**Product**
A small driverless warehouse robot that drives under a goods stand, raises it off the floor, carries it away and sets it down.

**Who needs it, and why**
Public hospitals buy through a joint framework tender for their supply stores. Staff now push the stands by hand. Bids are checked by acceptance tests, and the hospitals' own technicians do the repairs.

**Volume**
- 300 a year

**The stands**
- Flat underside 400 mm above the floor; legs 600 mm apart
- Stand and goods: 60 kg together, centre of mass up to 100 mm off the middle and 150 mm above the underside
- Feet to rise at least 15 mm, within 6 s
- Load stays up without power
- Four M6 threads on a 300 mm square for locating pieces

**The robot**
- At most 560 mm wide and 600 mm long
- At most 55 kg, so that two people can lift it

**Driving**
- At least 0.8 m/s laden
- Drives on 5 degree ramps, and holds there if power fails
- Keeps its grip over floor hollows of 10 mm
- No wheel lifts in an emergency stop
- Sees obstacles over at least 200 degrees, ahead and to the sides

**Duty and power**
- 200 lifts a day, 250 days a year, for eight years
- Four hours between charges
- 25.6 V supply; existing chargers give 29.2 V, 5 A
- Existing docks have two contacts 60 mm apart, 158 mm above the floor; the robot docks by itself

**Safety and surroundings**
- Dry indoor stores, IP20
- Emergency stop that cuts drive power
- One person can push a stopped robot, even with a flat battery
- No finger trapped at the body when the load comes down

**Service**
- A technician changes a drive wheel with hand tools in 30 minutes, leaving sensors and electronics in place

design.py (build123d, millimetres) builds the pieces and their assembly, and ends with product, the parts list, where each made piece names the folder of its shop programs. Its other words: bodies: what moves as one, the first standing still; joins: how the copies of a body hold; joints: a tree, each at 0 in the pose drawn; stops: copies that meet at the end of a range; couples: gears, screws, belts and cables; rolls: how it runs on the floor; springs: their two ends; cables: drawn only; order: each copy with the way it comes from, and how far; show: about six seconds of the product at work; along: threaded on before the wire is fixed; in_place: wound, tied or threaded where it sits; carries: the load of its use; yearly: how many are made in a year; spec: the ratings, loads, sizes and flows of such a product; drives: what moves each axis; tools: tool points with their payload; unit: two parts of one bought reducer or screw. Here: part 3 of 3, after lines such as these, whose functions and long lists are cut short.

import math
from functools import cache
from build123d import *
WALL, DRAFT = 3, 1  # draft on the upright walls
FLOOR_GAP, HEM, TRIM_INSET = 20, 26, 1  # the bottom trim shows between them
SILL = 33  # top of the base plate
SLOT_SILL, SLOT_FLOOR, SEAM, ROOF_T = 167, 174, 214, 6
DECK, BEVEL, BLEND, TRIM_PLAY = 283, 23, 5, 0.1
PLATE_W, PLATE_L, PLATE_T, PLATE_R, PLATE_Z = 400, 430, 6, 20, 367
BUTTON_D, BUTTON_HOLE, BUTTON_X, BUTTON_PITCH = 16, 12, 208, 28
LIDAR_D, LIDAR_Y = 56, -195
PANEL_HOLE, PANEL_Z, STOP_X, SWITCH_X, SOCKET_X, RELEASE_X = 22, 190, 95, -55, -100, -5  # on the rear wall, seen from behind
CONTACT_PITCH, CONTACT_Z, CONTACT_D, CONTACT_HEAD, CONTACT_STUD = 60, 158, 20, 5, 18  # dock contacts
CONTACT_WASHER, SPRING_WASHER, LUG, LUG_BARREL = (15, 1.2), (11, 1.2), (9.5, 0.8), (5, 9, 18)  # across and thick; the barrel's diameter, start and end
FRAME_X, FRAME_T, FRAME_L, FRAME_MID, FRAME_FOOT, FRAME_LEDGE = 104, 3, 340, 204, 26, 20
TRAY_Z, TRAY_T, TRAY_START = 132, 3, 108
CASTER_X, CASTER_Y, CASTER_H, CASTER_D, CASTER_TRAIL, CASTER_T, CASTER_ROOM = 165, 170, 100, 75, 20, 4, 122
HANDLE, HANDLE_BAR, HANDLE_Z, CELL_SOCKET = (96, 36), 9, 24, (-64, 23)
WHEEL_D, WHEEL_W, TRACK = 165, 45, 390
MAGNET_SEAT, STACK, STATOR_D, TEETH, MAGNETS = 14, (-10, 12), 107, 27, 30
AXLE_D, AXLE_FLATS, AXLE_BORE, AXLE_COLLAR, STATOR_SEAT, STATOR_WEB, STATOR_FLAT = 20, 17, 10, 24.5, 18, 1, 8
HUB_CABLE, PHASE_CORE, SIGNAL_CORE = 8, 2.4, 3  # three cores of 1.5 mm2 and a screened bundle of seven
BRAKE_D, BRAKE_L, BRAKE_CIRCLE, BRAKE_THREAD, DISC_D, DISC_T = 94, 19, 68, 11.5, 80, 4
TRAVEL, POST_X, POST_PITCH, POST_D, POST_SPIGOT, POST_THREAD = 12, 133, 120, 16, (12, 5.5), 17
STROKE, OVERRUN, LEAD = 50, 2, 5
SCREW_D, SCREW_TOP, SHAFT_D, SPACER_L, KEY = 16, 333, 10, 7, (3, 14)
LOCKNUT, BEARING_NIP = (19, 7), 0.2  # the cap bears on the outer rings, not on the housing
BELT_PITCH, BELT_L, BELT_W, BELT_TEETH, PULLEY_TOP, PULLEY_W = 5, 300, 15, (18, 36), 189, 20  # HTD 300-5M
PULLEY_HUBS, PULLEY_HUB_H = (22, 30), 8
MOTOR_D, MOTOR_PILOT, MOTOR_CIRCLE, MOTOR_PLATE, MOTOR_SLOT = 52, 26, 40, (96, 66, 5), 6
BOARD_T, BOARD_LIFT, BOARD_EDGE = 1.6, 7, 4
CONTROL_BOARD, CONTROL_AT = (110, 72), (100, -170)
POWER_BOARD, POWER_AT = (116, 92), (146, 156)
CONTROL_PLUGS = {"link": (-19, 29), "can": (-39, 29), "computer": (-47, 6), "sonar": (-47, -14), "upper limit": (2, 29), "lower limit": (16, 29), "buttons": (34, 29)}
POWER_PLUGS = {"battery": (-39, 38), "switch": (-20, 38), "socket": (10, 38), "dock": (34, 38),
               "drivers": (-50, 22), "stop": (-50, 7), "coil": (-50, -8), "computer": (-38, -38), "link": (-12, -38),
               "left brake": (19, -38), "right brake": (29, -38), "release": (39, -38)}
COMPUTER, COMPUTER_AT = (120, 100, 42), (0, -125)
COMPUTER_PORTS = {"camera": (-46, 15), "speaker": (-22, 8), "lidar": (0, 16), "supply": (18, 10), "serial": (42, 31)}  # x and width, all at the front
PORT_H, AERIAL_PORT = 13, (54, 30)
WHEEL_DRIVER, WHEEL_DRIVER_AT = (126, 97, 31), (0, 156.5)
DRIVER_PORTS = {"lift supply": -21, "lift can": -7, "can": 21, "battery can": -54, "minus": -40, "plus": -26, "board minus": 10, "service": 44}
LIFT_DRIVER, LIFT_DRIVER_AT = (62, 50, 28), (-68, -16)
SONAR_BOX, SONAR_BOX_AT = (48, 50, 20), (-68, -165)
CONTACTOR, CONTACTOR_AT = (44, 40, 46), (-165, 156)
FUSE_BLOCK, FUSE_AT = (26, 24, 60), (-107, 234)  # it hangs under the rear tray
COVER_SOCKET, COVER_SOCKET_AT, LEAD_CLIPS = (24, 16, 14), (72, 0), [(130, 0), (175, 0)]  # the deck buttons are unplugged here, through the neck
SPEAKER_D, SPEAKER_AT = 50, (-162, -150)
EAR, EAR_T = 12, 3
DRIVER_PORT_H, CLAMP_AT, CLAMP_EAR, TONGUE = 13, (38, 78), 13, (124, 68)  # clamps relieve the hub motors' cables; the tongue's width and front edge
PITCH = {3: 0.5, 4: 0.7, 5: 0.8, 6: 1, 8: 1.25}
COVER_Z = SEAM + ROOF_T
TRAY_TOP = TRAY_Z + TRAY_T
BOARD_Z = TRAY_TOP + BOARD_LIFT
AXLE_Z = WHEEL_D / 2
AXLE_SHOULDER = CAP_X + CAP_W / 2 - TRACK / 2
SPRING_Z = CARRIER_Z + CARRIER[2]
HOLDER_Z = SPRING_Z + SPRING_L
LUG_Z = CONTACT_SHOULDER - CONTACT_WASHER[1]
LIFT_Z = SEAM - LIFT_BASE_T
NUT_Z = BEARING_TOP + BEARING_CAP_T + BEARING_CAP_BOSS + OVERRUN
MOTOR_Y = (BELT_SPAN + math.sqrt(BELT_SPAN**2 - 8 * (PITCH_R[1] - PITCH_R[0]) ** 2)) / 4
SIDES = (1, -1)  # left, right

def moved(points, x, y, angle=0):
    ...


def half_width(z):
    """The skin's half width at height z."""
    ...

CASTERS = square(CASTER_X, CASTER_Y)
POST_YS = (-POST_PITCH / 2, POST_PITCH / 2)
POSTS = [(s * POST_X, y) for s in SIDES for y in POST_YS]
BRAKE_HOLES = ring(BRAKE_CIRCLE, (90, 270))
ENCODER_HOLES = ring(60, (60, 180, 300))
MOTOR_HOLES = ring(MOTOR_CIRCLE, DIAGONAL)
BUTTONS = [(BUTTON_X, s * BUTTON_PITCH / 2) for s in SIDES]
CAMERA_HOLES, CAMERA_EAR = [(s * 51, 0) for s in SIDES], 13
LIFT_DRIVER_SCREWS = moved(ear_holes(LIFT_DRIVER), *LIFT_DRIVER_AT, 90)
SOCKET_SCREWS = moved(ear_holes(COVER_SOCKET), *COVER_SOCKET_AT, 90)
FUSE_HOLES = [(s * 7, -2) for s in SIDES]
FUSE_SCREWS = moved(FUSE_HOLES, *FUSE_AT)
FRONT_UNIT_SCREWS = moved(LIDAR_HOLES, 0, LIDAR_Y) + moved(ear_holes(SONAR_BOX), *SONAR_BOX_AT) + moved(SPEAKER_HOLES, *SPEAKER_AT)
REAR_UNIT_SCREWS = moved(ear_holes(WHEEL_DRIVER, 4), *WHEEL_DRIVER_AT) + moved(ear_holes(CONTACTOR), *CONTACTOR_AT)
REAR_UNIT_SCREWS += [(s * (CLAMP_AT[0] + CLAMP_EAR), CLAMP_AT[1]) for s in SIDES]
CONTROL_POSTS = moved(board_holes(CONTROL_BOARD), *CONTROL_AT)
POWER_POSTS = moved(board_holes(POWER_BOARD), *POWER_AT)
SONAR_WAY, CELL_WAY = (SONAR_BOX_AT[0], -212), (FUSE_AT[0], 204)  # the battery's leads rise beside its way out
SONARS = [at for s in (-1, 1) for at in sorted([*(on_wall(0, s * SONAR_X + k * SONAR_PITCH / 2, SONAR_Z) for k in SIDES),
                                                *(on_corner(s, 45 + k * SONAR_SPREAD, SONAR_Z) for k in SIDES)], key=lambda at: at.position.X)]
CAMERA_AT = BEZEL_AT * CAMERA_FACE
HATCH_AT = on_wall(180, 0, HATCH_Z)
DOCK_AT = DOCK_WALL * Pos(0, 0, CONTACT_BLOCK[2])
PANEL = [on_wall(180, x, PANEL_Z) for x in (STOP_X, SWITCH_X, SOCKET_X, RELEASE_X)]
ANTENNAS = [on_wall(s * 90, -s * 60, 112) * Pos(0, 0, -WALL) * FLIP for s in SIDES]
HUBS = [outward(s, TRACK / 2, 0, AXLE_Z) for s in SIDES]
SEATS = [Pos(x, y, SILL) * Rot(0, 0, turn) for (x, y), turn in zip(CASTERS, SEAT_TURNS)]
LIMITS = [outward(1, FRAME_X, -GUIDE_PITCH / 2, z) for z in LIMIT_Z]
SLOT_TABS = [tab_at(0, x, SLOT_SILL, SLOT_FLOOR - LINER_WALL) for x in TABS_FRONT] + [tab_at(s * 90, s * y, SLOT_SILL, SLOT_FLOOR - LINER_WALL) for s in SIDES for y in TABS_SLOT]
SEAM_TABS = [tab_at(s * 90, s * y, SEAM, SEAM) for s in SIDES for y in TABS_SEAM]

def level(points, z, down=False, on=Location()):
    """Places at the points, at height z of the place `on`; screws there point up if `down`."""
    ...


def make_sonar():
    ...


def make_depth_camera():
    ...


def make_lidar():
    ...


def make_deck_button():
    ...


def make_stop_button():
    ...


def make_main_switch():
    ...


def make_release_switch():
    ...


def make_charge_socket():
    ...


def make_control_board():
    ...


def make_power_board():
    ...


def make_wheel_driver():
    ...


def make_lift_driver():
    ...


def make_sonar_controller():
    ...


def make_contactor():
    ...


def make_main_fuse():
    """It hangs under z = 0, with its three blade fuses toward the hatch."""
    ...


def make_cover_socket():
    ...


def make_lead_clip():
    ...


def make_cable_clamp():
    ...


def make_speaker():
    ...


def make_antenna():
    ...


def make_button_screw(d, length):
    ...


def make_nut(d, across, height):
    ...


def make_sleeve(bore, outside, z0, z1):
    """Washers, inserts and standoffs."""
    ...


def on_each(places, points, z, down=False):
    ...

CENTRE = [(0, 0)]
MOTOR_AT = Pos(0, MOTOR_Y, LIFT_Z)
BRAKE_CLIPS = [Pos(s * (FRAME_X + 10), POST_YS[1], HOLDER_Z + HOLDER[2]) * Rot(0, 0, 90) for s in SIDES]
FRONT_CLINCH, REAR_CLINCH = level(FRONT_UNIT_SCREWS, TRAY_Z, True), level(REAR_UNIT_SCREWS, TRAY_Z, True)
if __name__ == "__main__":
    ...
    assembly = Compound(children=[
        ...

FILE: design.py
        Pos(*CONTROL_AT, BOARD_Z) * make_control_board(),  # Control board-1
        Pos(*POWER_AT, BOARD_Z) * make_power_board(),  # Power board-1
        *[at * make_button_screw(3, 6) for at in level(CONTROL_POSTS + POWER_POSTS, BOARD_Z + BOARD_T)],  # Board screw
        Pos(0, LIDAR_Y, TRAY_TOP) * make_lidar(),  # Lidar-1
        Pos(*SONAR_BOX_AT, TRAY_TOP) * make_sonar_controller(),  # Sonar controller-1
        Pos(*SPEAKER_AT, TRAY_TOP) * make_speaker(),  # Speaker-1
        *[at * make_button_screw(3, 8) for at in level(FRONT_UNIT_SCREWS, TRAY_TOP + EAR_T)],  # Front unit screw
        Pos(*WHEEL_DRIVER_AT, TRAY_TOP) * make_wheel_driver(),  # Wheel driver-1
        Pos(*CONTACTOR_AT, TRAY_TOP) * make_contactor(),  # Contactor-1
        Pos(*FUSE_AT, TRAY_Z) * make_main_fuse(),  # Main fuse-1
        *[at * make_button_screw(4, 8) for at in level(FUSE_SCREWS, TRAY_TOP)],  # Fuse screw
        *[Pos(s * CLAMP_AT[0], CLAMP_AT[1], TRAY_TOP) * Rot(0, 0, 90 - 90 * s) * make_cable_clamp() for s in SIDES],  # Cable clamp
        *[at * make_button_screw(4, 8) for at in level(REAR_UNIT_SCREWS, TRAY_TOP + EAR_T)],  # Rear unit screw
        Pos(*LIFT_DRIVER_AT, SEAM) * Rot(0, 0, 90) * make_lift_driver(),  # Lift driver-1
        *[at * make_button_screw(4, 12) for at in level(LIFT_DRIVER_SCREWS, SEAM + EAR_T)],  # Lift driver screw
        Pos(*COVER_SOCKET_AT, SEAM) * Rot(0, 0, 90) * make_cover_socket(),  # Cover socket-1
        *[at * make_button_screw(4, 12) for at in level(SOCKET_SCREWS, SEAM + EAR_T)],  # Socket screw
        *[at * make_lead_clip() for at in level(LEAD_CLIPS, COVER_Z) + BRAKE_CLIPS],  # Lead clip
        CAMERA_AT * make_depth_camera(),  # Depth camera-1
        *[at * make_sleeve(3, 4, -5, 0) for at in level(CAMERA_HOLES, -CAMERA_EAR, True, CAMERA_AT)],  # Camera insert
        *[at * make_button_screw(3, 8) for at in level(CAMERA_HOLES, -CAMERA_EAR - EAR_T, True, CAMERA_AT)],  # Camera screw
        *[at * make_sonar() for at in SONARS],  # Sonar
        *[at * make_deck_button() for at in level(BUTTONS, DECK)],  # Deck button
        *[at * make_nut(BUTTON_HOLE, 15, 2.5) for at in level(BUTTONS, DECK - WALL, True)],  # Button nut
        PANEL[0] * make_stop_button(),  # Stop button-1
        PANEL[1] * make_main_switch(),  # Main switch-1
        PANEL[2] * make_charge_socket(),  # Charge socket-1
        PANEL[3] * make_release_switch(),  # Release switch-1
        *[at * make_nut(PANEL_HOLE, 27, 5) for at in on_each(PANEL, CENTRE, -WALL - TRAY_T, True)],  # Panel nut
        *[at * make_antenna() for at in ANTENNAS],  # Antenna
    ])


# ---------------------------------------------------------------- product
def some(piece, count, first=1):
    return [f"{piece}-{first + k}" for k in range(count)]


def of(k, *pieces, each=1):
    """The copies of these pieces that belong to module k."""
    return [copy for piece in pieces for copy in some(piece, each, k * each + 1)]


def made(name, material, finish):
    return {name: {"folder": name.lower().replace(" ", "_"), "material": material, "finish": finish}}


def bought(names, what, finish, material, grams, **more):
    return {name: {"bought": what, "finish": finish, "material": material, "grams": g, **more} for name, g in zip(names, grams)} if isinstance(names, tuple) else bought((names,), what, finish, material, (grams,), **more)


def standard(what, *names, **more):
    return {name: {"bought": what, **more} for name in names}


def thread(d, z0, z1, at=((0, 0),), male=False, pitch=None):
    return [{"male": male, "d": d, "pitch": pitch or PITCH[d], "from": [x, y, z0], "to": [x, y, z1]} for x, y in at]


def pulley_thread(k, s):
    z = s * (PULLEY_W + PULLEY_HUB_H) / 2
    return [{"male": False, "d": 4, "pitch": PITCH[4], "from": [0, -PULLEY_HUBS[k] / 2, z], "to": [0, -SHAFT_D / 2, z]}]


def put(copies, way=None, travel=40):
    step = {"put": [copies] if isinstance(copies, str) else copies}
    return {**step, "from": [round(v, 5) for v in way], "travel": travel} if way else step


def group(name, steps, way, travel):
    return [{"group": name, "steps": steps}, put(f"@{name}", way, travel)]


def normal(at, sign=1):
    return tuple(Plane(at).z_dir * sign)


def spot(at, z=0, x=0):
    return tuple((at * Pos(x, 0, z)).position)


def lead(d, colour, *corners, on="frame", leaves=None):
    """A cable along straight runs with bends of a little over three diameters; `on` carries it as far as its point number `leaves`."""
    points = [Vector(c) for c in corners]
    ways = [(b - a).normalized() for a, b in zip(points, points[1:])]
    through = [(points[0], ways[0])]
    for p, a, b in zip(points[1:], ways, ways[1:]):
        reach = 3.15 * d * math.tan(math.radians(a.get_angle(b)) / 2)
        through += [(p - a * reach, a), (p + b * reach, b)]
    through.append((points[-1], ways[-1]))
    return {"d": d, "finish": f"{colour} rubber",
            "through": [[on if leaves is None or k <= leaves else "frame", [round(v, 2) for v in p], [round(v, 4) for v in way]] for k, (p, way) in enumerate(through)]}


def plug(board_at, plugs, name, z, aside=0):
    """From a board's plug straight up to height z."""
    x, y = board_at[0] + plugs[name][0] + aside, board_at[1] + plugs[name][1]
    return [(x, y, BOARD_Z + BOARD_T), (x, y, z)]


def control(name, z=160):
    return plug(CONTROL_AT, CONTROL_PLUGS, name, z)


def power(name, z, aside=0):
    return plug(POWER_AT, POWER_PLUGS, name, z, aside)


def sonar_lead(k):
    x, y, z = SONAR_BOX_AT[0] + 5.5 * k - 19.25, SONAR_BOX_AT[1] - SONAR_BOX[1] / 2 - 4, TRAY_TOP + 11
    behind, lane = spot(SONARS[k], -30), 124 - 4 * (k % 4)
    run = [(x, SONAR_WAY[1], 126), (*behind[:2], 102)] if k in (2, 3) else [(x, SONAR_WAY[1], lane), *([(-30, -200, lane), (45, -200, lane)] if k > 3 else []), (*behind[:2], lane)]
    return lead(2, "black", (x, y, z), (x, SONAR_WAY[1], z), *run, behind, spot(SONARS[k], -18))


UP, DOWN, AHEAD, BEHIND = (0, 0, 1), (0, 0, -1), (0, -1, 0), (0, 1, 0)
HAND = ("left", "right")
ALU, STEEL, PLATE_STEEL, FREE_STEEL = "aluminium 6061-T6", "mild steel S235", "structural steel S355", "free-cutting steel 11SMnPb30"
WHITE, BLACK, FRAME_PAINT = "#f4f4f1 plastic", "#121314 plastic", "#26282b paint"
PANEL_THREAD = thread(PANEL_HOLE, 0, -14, male=True, pitch=1.5)
PORT_Z, PORT_FRONT, PORT_TURN, OVER_COMPUTER = SILL + PORT_H, COMPUTER_AT[1] - COMPUTER[1] / 2 - 4, -228, 82
DRIVER_Z, DRIVER_FRONT, DRIVER_REAR = TRAY_TOP + DRIVER_PORT_H, WHEEL_DRIVER_AT[1] - WHEEL_DRIVER[1] / 2 - 4, WHEEL_DRIVER_AT[1] + WHEEL_DRIVER[1] / 2 + 4
CELL_X, CELL_Y, CELL_Z, LIFT_PLUG_Z = CELL_SOCKET[0], FRAME_L / 2 + 4, SILL + CELL_SOCKET[1], SEAM + LIFT_DRIVER[2] + 4
FUSE_FRONT, FUSE_Z, CONTACTOR_Z = FUSE_AT[1] - FUSE_BLOCK[1] / 2, TRAY_Z - 18, TRAY_TOP + CONTACTOR[2] + 6
MAIN_WAY, BOARD_WAY, MINUS_WAY, BMS_WAY = moved([(-6, -3), (0, -5), (6, 5), (8, -2)], *CELL_WAY)  # side by side in the tray's bush
SHEATH_END, BRAKE_LEAD = -22, AXLE_SHOULDER + 6


def into_computer(port):
    """Down in front of the computer, with a straight run for the plug."""
    x = COMPUTER_PORTS[port][0]
    return [(x, PORT_TURN, OVER_COMPUTER), (x, PORT_TURN, PORT_Z), (x, PORT_FRONT, PORT_Z)]


def down_to_computer(port, z, y=-88):
    x = COMPUTER_PORTS[port][0]
    return [(x, y, z), (x, y, OVER_COMPUTER), *into_computer(port)]


def behind_driver(port, y, z):
    """From height z to a socket in the wheel driver's rear face."""
    x = DRIVER_PORTS[port]
    return [(x, y, z), (x, y, DRIVER_Z), (x, DRIVER_REAR, DRIVER_Z)]


def hub_leads(hand, s, hub):
    """The hybrid cable, its cores from the end of the sheath, and the brake's lead."""
    carrier, (x, _, z) = f"{hand} carrier", spot(BRAKE_CLIPS[s < 0], 3)
    board = power(f"{hand} brake", z if s > 0 else 193)
    across = [(x, 92, z), (board[1][0], 92, z)] if s > 0 else [(x, 88, z), (x, *board[1][1:])]
    core = lambda d, colour, low, y, z, end: lead(d, colour, *[tuple((hub * Pos(*p)).position) for p in ((low, y, SHEATH_END), (low, y, z), (end, y, z))], on=carrier)
    return [lead(HUB_CABLE, "orange", spot(hub, SHEATH_END), (s * 89, 0, AXLE_Z), (s * 89, 0, DRIVER_Z), (s * CLAMP_AT[0], 0, DRIVER_Z), (s * CLAMP_AT[0], DRIVER_FRONT, DRIVER_Z), on=carrier, leaves=1),
            *[core(PHASE_CORE, colour, -1.3, 2.45 * k, -4.8, 33.5) for k, colour in zip((-1, 0, 1), ("yellow", "green", "blue"))], core(SIGNAL_CORE, "grey", 1.7, 0, -7.8, 22),
            lead(3, "black", spot(hub, BRAKE_LEAD, BRAKE_D / 2), (s * (TRACK / 2 + BRAKE_LEAD), -16, z + 10), (x, -16, z + 10), (x, 30, z), *across, *board[::-1], on=carrier, leaves=0)]


def wall_nuts(k):
    """A wall's clinch nuts, and the side they are pressed in from."""
    return (of(k, "Ledge clinch nut", each=3) + of(k, "Tray clinch nut", each=4), DOWN), (of(k, "Strap clinch nut", each=2), AHEAD)


def caster_steps(k):
    # Each fork is swivelled aside for the key
    sideways = [{"put": some("Caster screw", 2, 4 * k + 2 + s), "path": [[0, 0, -13], [round(v, 2) for v in Plane(SEATS[k]).y_dir * 45 * s]]} for s in SIDES]
    return group(f"caster seat {k + 1}", [put(of(k, "Caster seat")), put(of(k, "Caster clinch nut", each=4), UP), put(of(k, "Caster plate", "Caster fork", "Caster wheel"), DOWN, 80), *sideways], UP, 60)


def suspension_steps(k):
    both = lambda *pieces: of(k, *pieces, each=2)
    return [put(both("Wheel post"), UP), put(both("Post washer"), DOWN, 20), put(both("Post screw"), DOWN, 20), put(of(k, "Droop buffer"), UP),
            *group(f"{HAND[k]} carrier", [put(of(k, "Wheel carrier")), put(both("Slide bush"), UP, 60)], UP, 120),
            put(both("Bump buffer"), UP), put(both("Wheel spring"), UP, 70), put(both("Post holder"), UP), put(both("Holder washer") + of(k + 2, "Lead clip"), UP), put(both("Holder screw"), UP)]


def drive_steps(k, s):
    """A wheel goes in and out from above, with frame, lift, trays and lower shell in place."""
    out, inward = (s, 0, 0), (-s, 0, 0)
    hub = [put(of(k, "Wheel axle")), put(of(k, "Axle grommet"), UP, 10), put(of(k, "Hub motor stator"), out), put(of(k, "Encoder board"), inward, 90), put(of(k, "Encoder screw", each=3), inward),
           *group(f"{HAND[k]} cover", [put(of(k, "Wheel cover")), put(of(k, "Cover bearing inner", "Cover bearing outer"), out), put(of(k, "Encoder ring"), out)], inward, 70),
           *group(f"{HAND[k]} drum", [put(of(k, "Wheel drum")), put(of(k, "Drum bearing inner", "Drum bearing outer"), inward, 60), put(of(k, "Hub motor rotor"), inward), put(of(k, "Tyre"), out, 60)], out, 60),
           put(of(k, "Wheel screw", each=6), inward), put(of(k, "Wheel brake", "Brake disc"), inward, 60), put(of(k, "Axle cap"), UP), put(of(k, "Brake screw", each=2), inward, 50)]
    return [{"group": f"{HAND[k]} hub motor", "steps": hub}, {"put": [f"@{HAND[k]} hub motor"], "path": [[0, 0, 60], [s * 12, 0, 0], [0, 0, 320]]},
            {"put": of(k, "Axle screw", each=4), "path": [[0, 0, 70], [s * 6, 0, 0], [0, 0, 220]]}]


LIFT_STEPS = [
    put("Lift base-1"), put(some("Guide bush", 4), DOWN, 75), put(some("Guide screw", 16), DOWN), put("Bearing housing-1", UP),
    *[put(of(k, "Thrust bearing inner", "Thrust bearing outer"), UP) for k in (0, 1)], put("Bearing cap-1", UP), put(some("Housing screw", 4), UP),
    *group("spindle", [put(["Ball screw-1", "Ball nut-1"]), put("Nut tube-1", UP, 100), put(some("Nut screw", 6), DOWN)], UP, 80),
    put("Bearing spacer-1", DOWN, 50), put("Locknut-1", DOWN), put("Pulley key-2", (1, 0, 0), 10), put("Screw pulley-1", DOWN), put("Pulley set screw-2", AHEAD, 15),
    *group("lift drive", [put(["Lift motor-1", "Lift motor shaft-1"]), put("Motor plate-1", DOWN), put(some("Motor screw", 4), DOWN),
                          put("Pulley key-1", (1, 0, 0), 10), put("Motor pulley-1", DOWN), put("Pulley set screw-1", AHEAD, 15)], BEHIND, 70),
    put(some("Tension washer", 4), UP), put(some("Tension screw", 4), UP), {"put": ["Belt-1"], "in_place": "wound"},  # the endless belt goes on together with the motor's pulley
    put(["Lift driver-1", "Cover socket-1"], UP, 60), put(some("Lift driver screw", 2) + some("Socket screw", 2), UP),
    *group("carriage", [put("Carriage-1"), put(some("Guide rod", 4), DOWN), put(some("Rod screw", 4), UP)], UP, 200),
    put(some("Tube screw", 4), UP), put(some("Rod stop", 4), DOWN), put(some("Rod stop screw", 4), DOWN)]

SHELL_STEPS = [
    put("Lower shell-1"), put(some("Fixing block", 8), DOWN), put(some("Block insert", 8), DOWN), put(some("Fixing block", 2, 21), BEHIND), put(some("Block insert", 2, 21), UP),
    *[step for k in range(8, 12) for step in group(f"hatch block {k - 7}", [put(of(k, "Fixing block")), put(of(k, "Block insert"), normal(HATCH_AT), 15)], normal(HATCH_AT, -1), 20)],
    *group("camera", [put("Camera bezel-1"), put(some("Camera insert", 2), normal(CAMERA_AT, -1)), put("Depth camera-1", normal(CAMERA_AT, -1)), put(some("Camera screw", 2), normal(CAMERA_AT, -1))], BEHIND, 30),
    *[put(of(k, "Sonar"), normal(at), 25) for k, at in enumerate(SONARS)],
    *[put(of(k, "Antenna"), normal(at), 20) for k, at in enumerate(ANTENNAS)]]

COVER_STEPS = [
    put("Upper cover-1"), put(some("Deck button", 2), UP), put(some("Button nut", 2), DOWN), put("Collar-1", UP),
    put(some("Fixing block", 8, 13), DOWN), put(some("Block insert", 8, 13), DOWN),
    *group("roof", [put("Slot roof-1"), put(some("Roof insert", 6) + some("Lead clip", 2), UP), put(some("Seam tab", len(SEAM_TABS), len(SLOT_TABS) + 1), DOWN)], DOWN, 20), put(some("Cover screw", 8), DOWN),
    *group("liner", [put("Slot liner-1"), put(some("Seam tab", len(SLOT_TABS)), DOWN)], DOWN, 40), put(some("Liner screw", 6), DOWN)]

product = {
    "name": "Lifting warehouse transport robot",
    "yearly": 300,
    "pieces": {
        **made("Base plate", PLATE_STEEL, FRAME_PAINT), **made("Frame wall", STEEL, FRAME_PAINT), **made("Caster seat", STEEL, "zinc steel"),
        **made("Lower shell", "ABS", WHITE), **made("Upper cover", "ABS", WHITE), **made("Slot liner", "ABS", BLACK), **made("Slot roof", "ABS", BLACK),
        **made("Collar", "rubber EPDM", "#121314 rubber"), **made("Camera bezel", "PA12", "#f4f4f1 paint"), **made("Fixing block", "ABS", WHITE), **made("Seam tab", "ABS", BLACK),
        **made("Rear hatch", "aluminium 5052-H32", "#f4f4f1 paint"), **made("Contact block", "acetal (POM)", BLACK), **made("Dock contact", "brass C360", "nickel"),
        **made("Front tray", "aluminium 5052-H32", "aluminium"), **made("Rear tray", "aluminium 5052-H32", "aluminium"),
        **made("Battery stop", STEEL, "zinc steel"), **made("Battery strap", STEEL, "zinc steel"),
        **made("Wheel carrier", ALU, "aluminium"), **made("Axle cap", ALU, "aluminium"), **made("Post holder", ALU, "aluminium"),
        **made("Wheel post", "hardened shaft steel", "steel"), **made("Wheel spring", "spring steel", "steel"),
        **made("Wheel axle", "alloy steel 42CrMo4", "blackened steel"), **made("Wheel drum", ALU, "aluminium"), **made("Wheel cover", ALU, "aluminium"),
        **made("Lift base", ALU, "aluminium"), **made("Bearing housing", FREE_STEEL, "blackened steel"), **made("Bearing cap", FREE_STEEL, "blackened steel"),
        **made("Bearing spacer", FREE_STEEL, "blackened steel"), **made("Nut tube", ALU, "aluminium"), **made("Guide rod", "hardened shaft steel", "steel"),
        **made("Rod stop", FREE_STEEL, "zinc steel"), **made("Motor plate", STEEL, "zinc steel"), **made("Carriage", PLATE_STEEL, "#121314 paint"),
        **made("Skirt half", "steel DC01", "#121314 paint"), **made("Load plate", "aluminium 5052-H32", "#e4e4df paint"),
        **made("Control board", "FR4", "green plastic"), **made("Power board", "FR4", "green plastic"),

        **bought("Bottom trim", "self-adhesive EPDM edge profile 13 x 8, by the metre", "black rubber", "rubber EPDM", 135),
        **bought(("Caster plate", "Caster fork"), "swivel caster 75 mm, 60 kg", "zinc steel", STEEL, (150, 160)),
        **bought("Caster wheel", "swivel caster 75 mm, 60 kg", "#3a3b3d plastic", "TPU", 130),
        **bought("Slide bush", "double-length linear ball bearing LM16LUU, 16 x 28 x 70, sealed, 19 N m static moment", "steel", "bearing steel 100Cr6", 145),
        **bought("Droop buffer", "rubber buffer 20 x 10 with M6 stud", "black rubber", "rubber NR", 9, threads=thread(6, 0, -6, male=True)),
        **bought("Bump buffer", "hollow rubber buffer 15.5 x 24 x 20", "black rubber", "rubber NR", 6),
        **bought("Post washer", "large washer ISO 7093, 6.4 x 18 x 1.6", "zinc steel", STEEL, 2.8),
        **bought("Hub motor stator", "frameless outrunner motor 122 x 22 with Hall sensors, 24 V 200 W, 6 N m rated, 15 N m peak", "copper", "electrical steel M400-50A", 950, threads=thread(3, STATOR_WEB, STACK[1], ENCODER_HOLES)),
        **bought("Hub motor rotor", "frameless outrunner motor 122 x 22 with Hall sensors, 24 V 200 W, 6 N m rated, 15 N m peak", "steel", STEEL, 440),
        **bought(("Encoder board",), "incremental magnetic ring encoder, 4096 counts, 5 V", "green plastic", "FR4", (12,)),
        **bought("Encoder ring", "incremental magnetic ring encoder, 4096 counts, 5 V", "black rubber", STEEL, 8),
        **bought("Wheel brake", "slim spring-applied power-off brake, 8 N m holding, 6 N m slipping, 24 V 12 W", "blackened steel", STEEL, 640, threads=thread(5, AXLE_SHOULDER, AXLE_SHOULDER + BRAKE_THREAD, BRAKE_HOLES)),
        **bought("Brake disc", "slim spring-applied power-off brake, 8 N m holding, 6 N m slipping, 24 V 12 W", "#4a443c plastic", STEEL, 60),
        **bought("Axle grommet", "rubber sleeve 12 x 0.6, cut to length", "black rubber", "rubber EPDM", 0.2),
        **bought("Tyre", "solid polyurethane tyre 165 x 45", "#1c1c1d rubber", "TPU", 300),
        **standard("BEARING 6004", "Cover bearing inner", "Cover bearing outer"), **standard("BEARING 6001", "Drum bearing inner", "Drum bearing outer"),
        **bought(("Thrust bearing inner", "Thrust bearing outer"), "angular contact ball bearing 7001, 12 x 28 x 8, sealed", "steel", "bearing steel 100Cr6", (7, 14)),
        **bought("Guide bush", "triple-length flanged linear ball bearing 16 x 32 x 134, 73 N m static moment", "steel", "bearing steel 100Cr6", 376),
        **bought("Ball screw", "ball screw SFU1605, 172 long, ends machined", "steel", "bearing steel 100Cr6", 215, threads=thread(12, PULLEY_TOP, PULLEY_TOP + 9, male=True, pitch=1)),
        **bought("Ball nut", "ball screw SFU1605, 172 long, ends machined", "steel", "bearing steel 100Cr6", 190),
        **bought("Locknut", "bearing locknut RN12, M12 x 1, with brass-tipped set screw", "blackened steel", "steel C45", 13, threads=thread(12, 0, LOCKNUT[1], pitch=1)),
        **bought("Lift motor", "brushless gear motor 24 V 60 W, planetary 10:1, with encoder and 0.3 N m power-off brake", "#2b2d30 paint", STEEL, 1250, threads=thread(4, 0, 10, MOTOR_HOLES)),
        **bought("Lift motor shaft", "brushless gear motor 24 V 60 W, planetary 10:1, with encoder and 0.3 N m power-off brake", "steel", "steel C45", 50),
        **bought("Motor pulley", "timing pulley HTD 5M, 18 teeth, bore 10", "aluminium", ALU, 31, threads=pulley_thread(0, 1)),
        **bought("Screw pulley", "timing pulley HTD 5M, 36 teeth, bore 10", "aluminium", ALU, 136, threads=pulley_thread(1, -1)),
        **bought("Belt", "timing belt HTD 300-5M-15", "black rubber", "rubber CR", 17),
        **bought("Pulley key", "parallel key DIN 6885 A 3 x 3 x 14", "steel", "steel C45", 1),
        **bought("Limit switch", "inductive proximity sensor M8 x 22, 1.5 mm, 12 V NPN", "nickel", "brass C360", 10, threads=thread(8, -10, 11, male=True, pitch=1)),
        **bought("Battery", "lithium iron phosphate battery pack 25.6 V 20 Ah with handle, protection board (BMS) with CAN, and thermistor", "#2456a6 plastic", "ABS", 4900),
        **bought("Battery pad", "self-adhesive foam strip 12 x 3, 80 long", "#2a2a2a rubber", "foam", 0.5),
        **bought("Computer", "fanless navigation computer 12 V 15 W with Wi-Fi, RS232, a speaker output and a powered Ethernet port", "#3a3d42 paint", ALU, 620),
        **bought("Wheel driver", "dual hub servo driver 24 V, 2 x 15 A (30 A peak), CAN, with a 24 V 2 A high-side brake output, safe torque off, a fused 5 A outlet and a fused 1 A service port", "#1d1f22 paint", ALU, 430),
        **bought("Lift driver", "brushless servo driver 24 V 5 A with brake output and safe torque off, CAN", "#1d1f22 paint", ALU, 130),
        **bought("Contactor", "DC contactor 50 A, coil 24 V 3 W", "#d9d6cc plastic", "PBT-GF30 V0", 190),
        **bought("Main fuse", "blade fuse block, 3 ways, 32 V, with fuses of 40 A, 7.5 A and 5 A", "#8c1d18 plastic", "PA6-GF30 V0", 60, threads=thread(4, -8, 0, FUSE_HOLES)),
        **bought("Cover socket", "screw-down latching socket, 4 poles, 24 V 2 A", "#d9d6cc plastic", "PA6", 8),
        **bought("Lead bush", "push-in nylon cable bush (grommet) for a 16 mm hole", BLACK, "PA6", 0.5),
        **bought("Tray bush", "push-in nylon cable bush (grommet) for a 28 mm hole", BLACK, "PA6", 1),
        **bought("Contact washer", "large brass washer ISO 7093, 5.3 x 15 x 1.2", "nickel", "brass C260", 1.6),
        **bought("Contact lug", "crimp ring terminal M5, 1.5 mm2, tinned", "nickel", "copper", 1),
        **bought("Contact spring washer", "conical spring washer DIN 6796, 5.3 x 11 x 1.2", "zinc steel", "spring steel", 0.7),
        **bought("Lead clip", "self-adhesive cable clip 16 x 16", BLACK, "PA6", 0.7),
        **bought("Lidar", "2D lidar sensor 25 m, 12 V 3 W, Ethernet", "#0d0e10 plastic", "PC", 180),
        **bought("Depth camera", "depth camera, USB 5 V 2.5 W", "#14181c plastic", "PC", 75),
        **bought("Sonar", "ultrasonic sensor 40 kHz in a rubber sleeve", "#151517 rubber", "rubber EPDM", 9),
        **bought("Sonar controller", "ultrasonic sensor controller, 8 ports, 5 V, RS485", "#44474b plastic", "ABS", 45),
        **bought("Speaker", "loudspeaker 50 mm, 8 ohm 2 W", "#222325 plastic", "ABS", 45),
        **bought("Cable clamp", "screw-down latching cable clamp, 8 mm", BLACK, "PA6", 3),
        **bought("Antenna", "self-adhesive Wi-Fi antenna", BLACK, "FR4", 2),
        **bought("Deck button", "flat push button switch 12 mm, 24 V 2 A", BLACK, ALU, 6, threads=thread(BUTTON_HOLE, 0, -14, male=True, pitch=0.75)),
        **bought("Button nut", "panel nut M12 x 0.75", "nickel", "brass C360", 2, threads=thread(BUTTON_HOLE, 0, 2.5, pitch=0.75)),
        **bought("Stop button", "latching emergency stop button 22 mm, two break contacts, 24 V 3 A", "#c81e14 plastic", "PA6", 35, threads=PANEL_THREAD),
        **bought("Main switch", "latching push switch 22 mm, 36 V 5 A", "stainless steel", "stainless steel 304", 32, threads=PANEL_THREAD),
        **bought("Release switch", "latching selector switch 22 mm for the brake release, 36 V 3 A", "#e0b414 plastic", "PA6", 28, threads=PANEL_THREAD),
        **bought("Charge socket", "charging socket 22 mm, 3 pins (plus, minus, inhibit), 30 V 5 A", "nickel", "zinc", 30, threads=PANEL_THREAD),
        **bought("Panel nut", "panel nut M22 x 1.5", BLACK, "PA6-GF30", 2, threads=thread(PANEL_HOLE, 0, 5, pitch=1.5)),

        **standard("ISO4762 M4x12", "Motor screw"), **standard("ISO4762 M5x8", "Strap screw", "Frame screw"), **standard("ISO4762 M5x10", "Seat screw"),
        **standard("ISO4762 M5x12", "Guide screw", "Holder wall screw"), **standard("ISO4762 M5x16", "Roof screw", "Tension screw"), **standard("ISO4762 M5x20", "Nut screw"),
        **standard("ISO4762 M5x40", "Brake screw"), **standard("ISO4762 M6x25", "Holder screw"), **standard("ISO4762 M6x45", "Axle screw"),
        **standard("ISO7380 M3x6", "Board screw"), **standard("ISO7380 M3x8", "Front unit screw", "Camera screw"), **standard("ISO7380 M3x20", "Encoder screw"),
        **standard("ISO7380 M4x6", "Skirt screw"), **standard("ISO7380 M4x8", "Liner screw", "Computer screw", "Tray screw", "Rear unit screw", "Fuse screw"),
        **standard("ISO7380 M4x12", "Shell screw", "Ear screw", "Hatch screw", "Wheel screw", "Lift driver screw", "Socket screw"),
        **standard("ISO7380 M5x8", "Battery stop screw"), **standard("ISO7380 M6x12", "Caster screw"), **standard("ISO7380 M6x16", "Post screw"),
        **standard("ISO10642 M4x14", "Cover screw", finish="blackened steel"), **standard("ISO10642 M4x35", "Dock screw"), **standard("ISO10642 M5x20", "Housing screw", "Tube screw"),
        **standard("ISO10642 M5x16", "Lift base screw"), **standard("ISO10642 M6x16", "Plate screw"), **standard("ISO10642 M8x20", "Rod screw"), **standard("ISO10642 M8x25", "Rod stop screw"),
        **standard("ISO4026 M4x6", "Pulley set screw"), **standard("ISO4032 M5", "Contact nut"), **standard("ISO4035 M8x1", "Limit nut"),
        **standard("ISO7089 M5", "Roof washer", "Tension washer"), **standard("ISO7089 M6", "Holder washer"),
        **standard("INSERT M4x8", "Block insert"), **standard("INSERT M4x6", "Roof insert"), **standard("INSERT M3x5", "Camera insert"),
        **standard("CLINCH M3", "Front clinch nut"), **standard("CLINCH M4", "Rear clinch nut", "Tray clinch nut", "Dock clinch nut"),
        **standard("CLINCH M5", "Ledge clinch nut", "Strap clinch nut"), **standard("CLINCH M6", "Caster clinch nut"), **standard("STANDOFF M3x10", "Standoff"),
    },
    "bodies": {
        "frame": ["Base plate-1"],
        "lift": ["Load plate-1", "Carriage-1", "Nut tube-1", "Ball nut-1", *some("Plate screw", 8), *some("Skirt half", 2), *some("Skirt screw", 8), *some("Tube screw", 4), *some("Nut screw", 6),
                 *[copy for k in range(4) for copy in of(k, "Guide rod", "Rod screw", "Rod stop", "Rod stop screw")]],
        "lift screw": ["Ball screw-1", "Bearing spacer-1", "Locknut-1", "Screw pulley-1", "Pulley key-2", "Pulley set screw-2", *some("Thrust bearing inner", 2)],
        "lift motor": ["Lift motor shaft-1", "Motor pulley-1", "Pulley key-1", "Pulley set screw-1"],
        **{name: copies for k, hand in enumerate(HAND) for name, copies in {
            f"{hand} carrier": of(k, "Wheel carrier", "Axle cap", "Wheel axle", "Axle grommet", "Hub motor stator", "Encoder board", "Cover bearing inner", "Drum bearing inner", "Wheel brake")
            + of(k, "Slide bush", "Brake screw", each=2) + of(k, "Axle screw", each=4) + of(k, "Encoder screw", each=3),
            f"{hand} wheel": of(k, "Wheel drum", "Wheel cover", "Tyre", "Hub motor rotor", "Encoder ring", "Cover bearing outer", "Drum bearing outer", "Brake disc") + of(k, "Wheel screw", each=6)}.items()},
        **{f"caster {part} {k + 1}": of(k, f"Caster {part}") for k in range(4) for part in ("fork", "wheel")},
    },
    # Screws in metal get medium thread locker, all but those of hatch and battery strap; it is listed as no join
    # Stator, rotor and slide bushes are bonded with retaining compound, the tyre with urethane adhesive
    "joins": [
        ["Bottom trim-1", "Base plate-1", "glue"], ["Camera bezel-1", "Lower shell-1", "glue"], ["Collar-1", "Upper cover-1", "glue"],
        *[[block, "Lower shell-1", "glue"] for block in some("Fixing block", 12) + some("Fixing block", 2, 21)], *[[block, "Upper cover-1", "glue"] for block in some("Fixing block", 8, 13)],
        *[[*of(k, "Block insert", "Fixing block"), "press"] for k in range(22)],
        *[[tab, "Slot liner-1" if k < len(SLOT_TABS) else "Slot roof-1", "glue"] for k, tab in enumerate(some("Seam tab", len(SLOT_TABS + SEAM_TABS)))],
        *[[copy, host, "press"] for copies, host in (
            (some("Roof insert", 6), "Slot roof-1"), (some("Dock clinch nut", 2) + ["Lead bush-1", "Tray bush-1"], "Rear tray-1"), (some("Camera insert", 2), "Camera bezel-1"),
            (some("Front clinch nut", len(FRONT_CLINCH)) + some("Standoff", 4), "Front tray-1"), (some("Rear clinch nut", len(REAR_CLINCH)) + some("Standoff", 4, 5), "Rear tray-1")) for copy in copies],
        *[[nut, f"Frame wall-{k + 1}", "press"] for k in (0, 1) for nuts, _ in wall_nuts(k) for nut in nuts],
        *[[nut, f"Caster seat-{k + 1}", "press"] for k in range(4) for nut in of(k, "Caster clinch nut", each=4)],
        *[[copy, host, "glue"] for copy, host in zip(some("Battery pad", 3), ("Battery stop-1", "Battery stop-1", "Battery strap-1"))],
        *[[sonar, "Lower shell-1", "snap"] for sonar in some("Sonar", 8)],
        *[[antenna, "Lower shell-1", "glue"] for antenna in some("Antenna", 2)],
        *[[clip, host, "glue"] for clip, host in zip(some("Lead clip", 4), ("Slot roof-1", "Slot roof-1", "Post holder-2", "Post holder-4"))],
        *[[*of(k, a, b), how] for k in (0, 1) for a, b, how in (
            ("Hub motor stator", "Wheel axle", "glue"), ("Cover bearing outer", "Wheel cover", "press"), ("Drum bearing outer", "Wheel drum", "press"),
            ("Hub motor rotor", "Wheel drum", "glue"), ("Tyre", "Wheel drum", "glue"), ("Axle grommet", "Wheel axle", "glue"), ("Encoder ring", "Wheel cover", "glue"))],
        *[[bush, f"Wheel carrier-{k + 1}", "glue"] for k in (0, 1) for bush in of(k, "Slide bush", each=2)],
        *[[*of(k, "Bump buffer", "Wheel post"), "press"] for k in range(4)],
    ],
    "joints": [
        {"name": "lift", "type": "slide", "on": "frame", "moves": "lift", "at": [0, 0, NUT_Z], "axis": UP, "range": [-OVERRUN, STROKE + OVERRUN]},
        {"name": "lift screw", "type": "hinge", "on": "frame", "moves": "lift screw", "at": [0, 0, SEAM], "axis": UP},
        {"name": "lift motor", "type": "hinge", "on": "frame", "moves": "lift motor", "at": [0, MOTOR_Y, LIFT_Z], "axis": UP},
        *[joint for hand, s in zip(HAND, SIDES) for joint in (
            {"name": f"{hand} suspension", "type": "slide", "on": "frame", "moves": f"{hand} carrier", "at": [s * POST_X, POST_YS[0], AXLE_Z], "axis": UP, "range": [-TRAVEL, TRAVEL]},
            {"name": f"{hand} wheel", "type": "hinge", "on": f"{hand} carrier", "moves": f"{hand} wheel", "at": [s * TRACK / 2, 0, AXLE_Z], "axis": [1, 0, 0]})],
        *[joint for k, (x, y) in enumerate(CASTERS, 1) for joint in (
            {"name": f"caster swivel {k}", "type": "hinge", "on": "frame", "moves": f"caster fork {k}", "at": [x, y, CASTER_H - 11], "axis": UP},
            {"name": f"caster wheel {k}", "type": "hinge", "on": f"caster fork {k}", "moves": f"caster wheel {k}", "at": [x, y + CASTER_TRAIL, CASTER_D / 2], "axis": [1, 0, 0]})],
    ],
    "stops": [
        {"joint": "lift", "at": -OVERRUN, "between": ["Ball nut-1", "Bearing cap-1"]},
        {"joint": "lift", "at": STROKE + OVERRUN, "between": ["Rod stop-1", "Guide bush-1"]},
        *[{"joint": f"{hand} suspension", "at": at, "between": pair} for k, hand in enumerate(HAND)
          for at, pair in ((-TRAVEL, of(k, "Wheel carrier", "Droop buffer")), (TRAVEL, of(2 * k, "Slide bush", "Bump buffer")))],
    ],
    "springs": [{"copy": f"Wheel spring-{k + 1}", "from": [f"{HAND[x < 0]} carrier", [x, y, SPRING_Z]], "to": ["frame", [x, y, HOLDER_Z]]} for k, (x, y) in enumerate(POSTS)],
    # The motor turns the screw at 2:1 and the screw moves the lift; the chain is listed from the lift backward
    "couples": [
        {"follows": "lift screw", "drive": "lift", "ratio": -360 / LEAD, "between": ["Ball screw-1", "Ball nut-1"], "unit": True},
        {"follows": "lift motor", "drive": "lift screw", "between": ["Motor pulley-1", "Screw pulley-1"], "belt": "Belt-1"},
    ],
    "rolls": {"along": AHEAD, "wheels": [*[[f"{hand} wheel", f"Tyre-{k + 1}"] for k, hand in enumerate(HAND)], *[[f"caster wheel {k}", f"Caster wheel-{k}"] for k in range(1, 5)]]},
    # The lift's ratings are its driver's current limits: 0.19 N m through 20:1 and a lead of 5 could push 3600 N
    "drives": [
        *[{"joint": f"{hand} wheel", "by": of(k, "Hub motor stator", "Hub motor rotor"), "rated": 6, "peak": 15, "speed": 696, "brake": True} for k, hand in enumerate(HAND)],
        {"joint": "lift", "by": ["Lift motor-1", "Lift motor shaft-1"], "rated": 1000, "peak": 2000, "speed": 10, "brake": True},
    ],
    "tools": [{"on": "Load plate-1", "at": [0, 0, PLATE_Z + PLATE_T], "payload_kg": 60}],
    "carries": [{"on": ["Load plate-1"], "newtons": 600}],

    # Rails
    #   battery, 25.6 V, to the fuse block behind the hatch: 40 A and 6 mm2 to the contactor; 5 A (main switch) and 7.5 A (charging), each with 1.5 mm2, to the power board
    #   drives, 25.6 V, 30 A peak, behind the contactor: wheel driver, and from its fused outlet the lift driver (5 A)
    #     the power board charges this rail through 33 ohm before the contactor closes, and measures it: if it stays up with the coil off, the robot won't start
    #   12 V, 3 A, from the power board's converter: computer (which feeds lidar and camera), control board, limit switches
    #   5 V and 3.3 V, 0.3 A, on the control board: microcontroller, inertial unit, transceivers, sonar controller
    #   charging, 29.2 V, 5 A: socket or dock contacts, through a diode each; the charger's plug grounds the third pin, which holds the contactor's coil off
    #     the control board reads that pin and the dock's voltage; the battery's BMS gives current and state of charge by CAN
    # Drivers and inputs
    #   each hub motor (10 A rated) with its Hall sensors and encoder: wheel driver, by one hybrid cable through the axle; its contacts go into their housings after threading
    #   each wheel brake, 0.5 A: power board, by a lead of its own; a diode each brings the wheel driver's brake output and the release switch to both
    #   release switch: opens both wheel brakes for pushing, and holds the contactor's coil off. It is fed from the charging fuse, ahead of main switch, stop button and drivers:
    #     by the battery (the robot shuts down with a tenth left, two hours of release) or, with a dead pack, by a charger or spare pack on the socket
    #   lift motor, its encoder and its brake: lift driver, by one hybrid cable
    #   stop button: one contact opens the contactor's coil, so all drives lose power and all three brakes close; the other opens both drivers' safe-torque-off loop,
    #     which drops the brakes too, and tells the control board, which keeps the coil off until the start button is pressed
    #   limit switches, deck buttons (the lift runs only while its button is held): control board; eight sonars: sonar controller, RS485 to the control board
    #   lidar (Ethernet), camera (USB), speaker, antennas, control board (serial): computer; both drivers and the BMS: CAN from the control board
    # Each cable ends at its socket or stud; its plug or ring lug isn't drawn, but for the dock's
    "cables": [
        lead(5, "red", (CELL_X + 5, CELL_Y, CELL_Z - 6), (CELL_X + 5, FUSE_AT[1], CELL_Z - 6), (*FUSE_AT, CELL_Z - 6), (*FUSE_AT, TRAY_Z - FUSE_BLOCK[2])),  # battery to fuse block
        lead(5, "red", (MAIN_WAY[0], FUSE_FRONT, FUSE_Z), (*MAIN_WAY, FUSE_Z), (*MAIN_WAY, CONTACTOR_Z), (-138, CONTACTOR_AT[1] + 11, CONTACTOR_Z), (CONTACTOR_AT[0] + 5, CONTACTOR_AT[1] + 11, CONTACTOR_Z)),  # 40 A fuse to contactor
        lead(5, "red", (CONTACTOR_AT[0] + 5, CONTACTOR_AT[1] - 11, CONTACTOR_Z), (-110, CONTACTOR_AT[1] - 11, CONTACTOR_Z), (-90, CONTACTOR_AT[1] - 11, 180), (DRIVER_PORTS["plus"], CONTACTOR_AT[1] - 11, 180), *behind_driver("plus", 228, 180)),  # contactor to wheel driver
        lead(5, "black", (CELL_X - 5, CELL_Y, CELL_Z - 6), (CELL_X - 5, MINUS_WAY[1], CELL_Z - 6), (*MINUS_WAY, CELL_Z - 6), (*MINUS_WAY, 154), (-80, 230, DRIVER_Z), *behind_driver("minus", 230, DRIVER_Z)[1:]),  # battery minus to wheel driver
        lead(3, "violet", (CELL_X, CELL_Y, CELL_Z + 8), (CELL_X, BMS_WAY[1], CELL_Z + 8), (*BMS_WAY, CELL_Z + 8), (*BMS_WAY, DRIVER_Z), (-80, 221, DRIVER_Z), *behind_driver("battery can", 221, DRIVER_Z)[1:]),  # BMS to the CAN bus
        lead(5, "red", (BOARD_WAY[0], FUSE_FRONT, FUSE_Z), (*BOARD_WAY, FUSE_Z), (*BOARD_WAY, 203), *power("battery", 203, 4)[::-1]),  # 5 A and 7.5 A fuses to the power board
        lead(3, "black", *power("battery", 172, -4), *behind_driver("board minus", 222, 172)),  # its minus
        lead(4, "grey", *power("drivers", 178), (DRIVER_PORTS["service"], 178, 178), *behind_driver("service", 223, 178)),  # precharge, rail voltage, safe torque off and brake output
        lead(4, "yellow", spot(PANEL[0], -30), spot(PANEL[0], -87), *power("stop", 188)[::-1]),  # stop button
        lead(3.5, "black", spot(PANEL[1], -30), spot(PANEL[1], -44), (112, 208, 184), *power("switch", 184)[::-1]),  # main switch
        lead(4, "black", spot(PANEL[2], -30), spot(PANEL[2], -41), *power("socket", 189)[::-1]),  # charging socket
        lead(3, "yellow", spot(PANEL[3], -30), spot(PANEL[3], -64), (40, 176, 197), *power("release", 197)[::-1]),  # release switch
        *[lead(3, colour, *[spot(DOCK_AT, LUG_Z - LUG_BARREL[0] / 2, -s * x) for x in (CONTACT_PITCH / 2 - LUG_BARREL[2], 2)], (s * 2, 232 + 3 * s, CONTACT_Z), (142 + s, 232 + 3 * s, CONTACT_Z), (180 + 2.5 * s, 216 + 2 * s, 168), *power("dock", 168, 2.5 * s)[::-1])
          for s, colour in zip(SIDES, ("red", "black"))],  # dock contacts
        lead(3, "grey", *power("coil", 172), (-100, 120, 172), (-130, 116, TRAY_TOP + 30), (CONTACTOR_AT[0], 116, TRAY_TOP + 30), (CONTACTOR_AT[0], CONTACTOR_AT[1] - CONTACTOR[1] / 2 - 4, TRAY_TOP + 30)),  # contactor coil
        lead(4, "black", *power("computer", 166), (76, 118, 166), (44, 118, 184), (44, -40, 184), *down_to_computer("supply", 184, -92)),  # 12 V to the computer, with a plug type that no other lead on the board has
        lead(5, "grey", *power("link", 176), (53, 108, 176), (53, -70, 176), (53, -108, 166), *control("link", 166)[::-1]),  # power board to control board
        lead(3, "violet", *control("can"), (33, -105, 160), (33, -70, DRIVER_Z), (DRIVER_PORTS["can"], -30, DRIVER_Z), (DRIVER_PORTS["can"], DRIVER_FRONT, DRIVER_Z)),  # CAN to the wheel driver
        *[lead(d, colour, (x, DRIVER_FRONT, DRIVER_Z), (x, y, DRIVER_Z), (x, y, z), (LIFT_DRIVER_AT[0], LIFT_DRIVER_AT[1] + port, z), (LIFT_DRIVER_AT[0], LIFT_DRIVER_AT[1] + port, LIFT_PLUG_Z))
          for d, colour, x, y, z, port in ((4, "black", DRIVER_PORTS["lift supply"], -70, 270, -22), (3.5, "violet", DRIVER_PORTS["lift can"], -56, 280, -6))],  # supply, and CAN with safe torque off, to the lift driver
        lead(5, "orange", (LIFT_DRIVER_AT[0], LIFT_DRIVER_AT[1] + 20, LIFT_PLUG_Z), (LIFT_DRIVER_AT[0], LIFT_DRIVER_AT[1] + 20, LIFT_Z + 76), (-52, 50, LIFT_Z + 76), (-52, MOTOR_Y, LIFT_Z + 76), spot(MOTOR_AT, 76, -MOTOR_D / 2 - 4)),  # lift motor
        *[cable for hand, s, hub in zip(HAND, SIDES, HUBS) for cable in hub_leads(hand, s, hub)],
        lead(3, "grey", *control("computer", 154), (COMPUTER_PORTS["serial"][0], -140, 154), *down_to_computer("serial", 154, -96)),  # serial
        lead(5, "blue", (0, LIDAR_Y + LIDAR_D / 2 + 4, TRAY_TOP + 15), *down_to_computer("lidar", TRAY_TOP + 15)),  # lidar
        lead(4, "black", spot(CAMERA_AT, -28), spot(CAMERA_AT, -52), (COMPUTER_PORTS["camera"][0], -196, OVER_COMPUTER), *into_computer("camera")),  # camera
        lead(2.5, "black", (SPEAKER_AT[0] + 14, SPEAKER_AT[1], TRAY_TOP + 15), (-128, SPEAKER_AT[1], TRAY_TOP + 15), (-128, -110, 141), (COMPUTER_PORTS["speaker"][0], -110, 141), *down_to_computer("speaker", 141)),  # speaker
        *[lead(1.5, "grey", (s * AERIAL_PORT[0], PORT_FRONT, SILL + AERIAL_PORT[1]), (s * AERIAL_PORT[0], -205, SILL + AERIAL_PORT[1]), (s * 80, -190, 114), (s * 130, -165, 114), (s * 228, -110, 114), spot(at, 21), spot(at, 3))
          for s, at in zip(SIDES, ANTENNAS)],  # antennas
        lead(4, "grey", *control("sonar", 165), (30, -152, 165), (-40, -119, 165), (SONAR_BOX_AT[0], -119, TRAY_TOP + 11), (SONAR_BOX_AT[0], SONAR_BOX_AT[1] + SONAR_BOX[1] / 2 + 4, TRAY_TOP + 11)),  # RS485
        *[sonar_lead(k) for k in range(len(SONARS))],
        lead(3, "black", spot(LIMITS[0], 14), spot(LIMITS[0], 25), (129, -104, 152), *control("lower limit", 156)[::-1]),  # limit switches
        lead(3, "black", spot(LIMITS[1], 14), spot(LIMITS[1], 25), (129, -100, 162), (115, -118, 162), *control("upper limit", 162)[::-1]),
        *[lead(2.5, "black", (x, y, DECK - 19), (x, y, COVER_Z + 3), (192, y / 10, COVER_Z + 3), (112, y / 10, COVER_Z + 3), (104, y / 5, 272), (COVER_SOCKET_AT[0], y / 5, 272), (COVER_SOCKET_AT[0], y / 5, SEAM + COVER_SOCKET[2] + 4))
          for x, y in BUTTONS],  # deck buttons to the cover's socket
        lead(4, "black", (COVER_SOCKET_AT[0] - COVER_SOCKET[1] / 2, 0, SEAM + 8), (46, 0, SEAM + 8), (46, -36, SEAM + 8), (26, -62, SEAM + 14), (26, -62, 194), (40, -112, 194), (100, -112, 180), (134, -116, 168), *control("buttons", 168)[::-1]),  # and on to the control board
    ],
    "order": [
        put("Base plate-1"), {"put": ["Bottom trim-1"], "in_place": "wound"},  # the strip is stuck on round the edge
        *[step for k in range(4) for step in caster_steps(k)], put(some("Seat screw", 16), UP),
        *[step for k in (0, 1) for step in suspension_steps(k)],
        *group("left wall", [put("Frame wall-1"), *[put(nuts, way, 10) for nuts, way in wall_nuts(0)],
                             put(some("Limit switch", 2), (1, 0, 0)), put(some("Limit nut", 2), (-1, 0, 0), 15), put(some("Limit nut", 2, 3), (1, 0, 0))], (-1, 0, 0), 60),
        *group("right wall", [put("Frame wall-2"), *[put(nuts, way, 10) for nuts, way in wall_nuts(1)]], (1, 0, 0), 60), put(some("Frame screw", 8), UP),
        *[put(of(k, "Holder wall screw", each=4), (-s, 0, 0), 20) for k, s in enumerate(SIDES)],
        *group("battery stop", [put("Battery stop-1"), put("Battery pad-1", BEHIND), put("Battery pad-2", DOWN, 20)], UP, 180), put(some("Battery stop screw", 2), UP),
        put("Computer-1", UP, 180), put(some("Computer screw", 4), UP),
        *group("rear tray", [put("Rear tray-1"), put(some("Rear clinch nut", len(REAR_CLINCH)) + some("Standoff", 4, 5), DOWN, 15), put(some("Dock clinch nut", 2) + ["Lead bush-1"], normal(DOCK_AT, -1), 15),
                             put("Tray bush-1", UP), put("Main fuse-1", DOWN), put(some("Fuse screw", 2), UP)], UP, 80), put(some("Tray screw", 4, 5), UP),
        put(["Wheel driver-1", "Contactor-1", "Power board-1", *some("Cable clamp", 2)], UP, 80), put(some("Rear unit screw", len(REAR_CLINCH)) + some("Board screw", 4, 5), UP),
        *group("lift", LIFT_STEPS, UP, 90), put(some("Lift base screw", 6), UP),
        *group("lower shell", SHELL_STEPS, UP, 350), put(some("Shell screw", 8), DOWN, 20),
        put(["Stop button-1", "Main switch-1", "Charge socket-1", "Release switch-1"], normal(DOCK_AT)), put(some("Panel nut", len(PANEL)), normal(DOCK_AT, -1), 30),
        *group("dock", [put("Contact block-1"), put(some("Dock contact", 2), normal(DOCK_AT)),
                        *[put(some(piece, 2), normal(DOCK_AT, -1)) for piece in ("Contact washer", "Contact lug", "Contact spring washer", "Contact nut")]], normal(DOCK_AT), 20),
        put(some("Dock screw", 2), normal(DOCK_AT)),
        *group("front tray", [put("Front tray-1"), put(some("Front clinch nut", len(FRONT_CLINCH)) + some("Standoff", 4), DOWN, 15)], UP, 90), put(some("Tray screw", 4) + some("Ear screw", 2), UP),
        put(["Lidar-1", "Sonar controller-1", "Speaker-1", "Control board-1"], UP, 90), put(some("Front unit screw", len(FRONT_CLINCH)) + some("Board screw", 4), UP),
        *[step for k, s in enumerate(SIDES) for step in drive_steps(k, s)],
        *group("upper cover", COVER_STEPS, UP, 210), put(some("Roof washer", 4), UP, 150), put(some("Roof screw", 4), UP, 150),
        *group("load plate", [put("Load plate-1"), put(some("Skirt half", 2), DOWN), put(some("Skirt screw", 8), DOWN, 105)], UP, 105), put(some("Plate screw", 8), UP),
        put("Battery-1", BEHIND, 310), *group("battery strap", [put("Battery strap-1"), put("Battery pad-3", DOWN, 20)], BEHIND, 110), put(some("Strap screw", 4), BEHIND, 100),
        put("Rear hatch-1", normal(HATCH_AT)), put(some("Hatch screw", 4), normal(HATCH_AT)),
    ],
    "show": [{"move": {"roll": 300}, "seconds": 1.2}, {"move": {"lift": STROKE}, "seconds": 2}, {"move": {"roll": 700}, "seconds": 1.5}, {"move": {"lift": 0}, "seconds": 1.8}],
    "spec": {"size": [round(2 * half_width(HEM)), None, PLATE_Z + PLATE_T], "grams": 45000, "volts": 25.6, "watts": 505, "ip": 20,
             "loads": [{"on": "Load plate-1", "newtons": 600, "way": DOWN, "at": [0, 0, PLATE_Z + PLATE_T]}]},
}
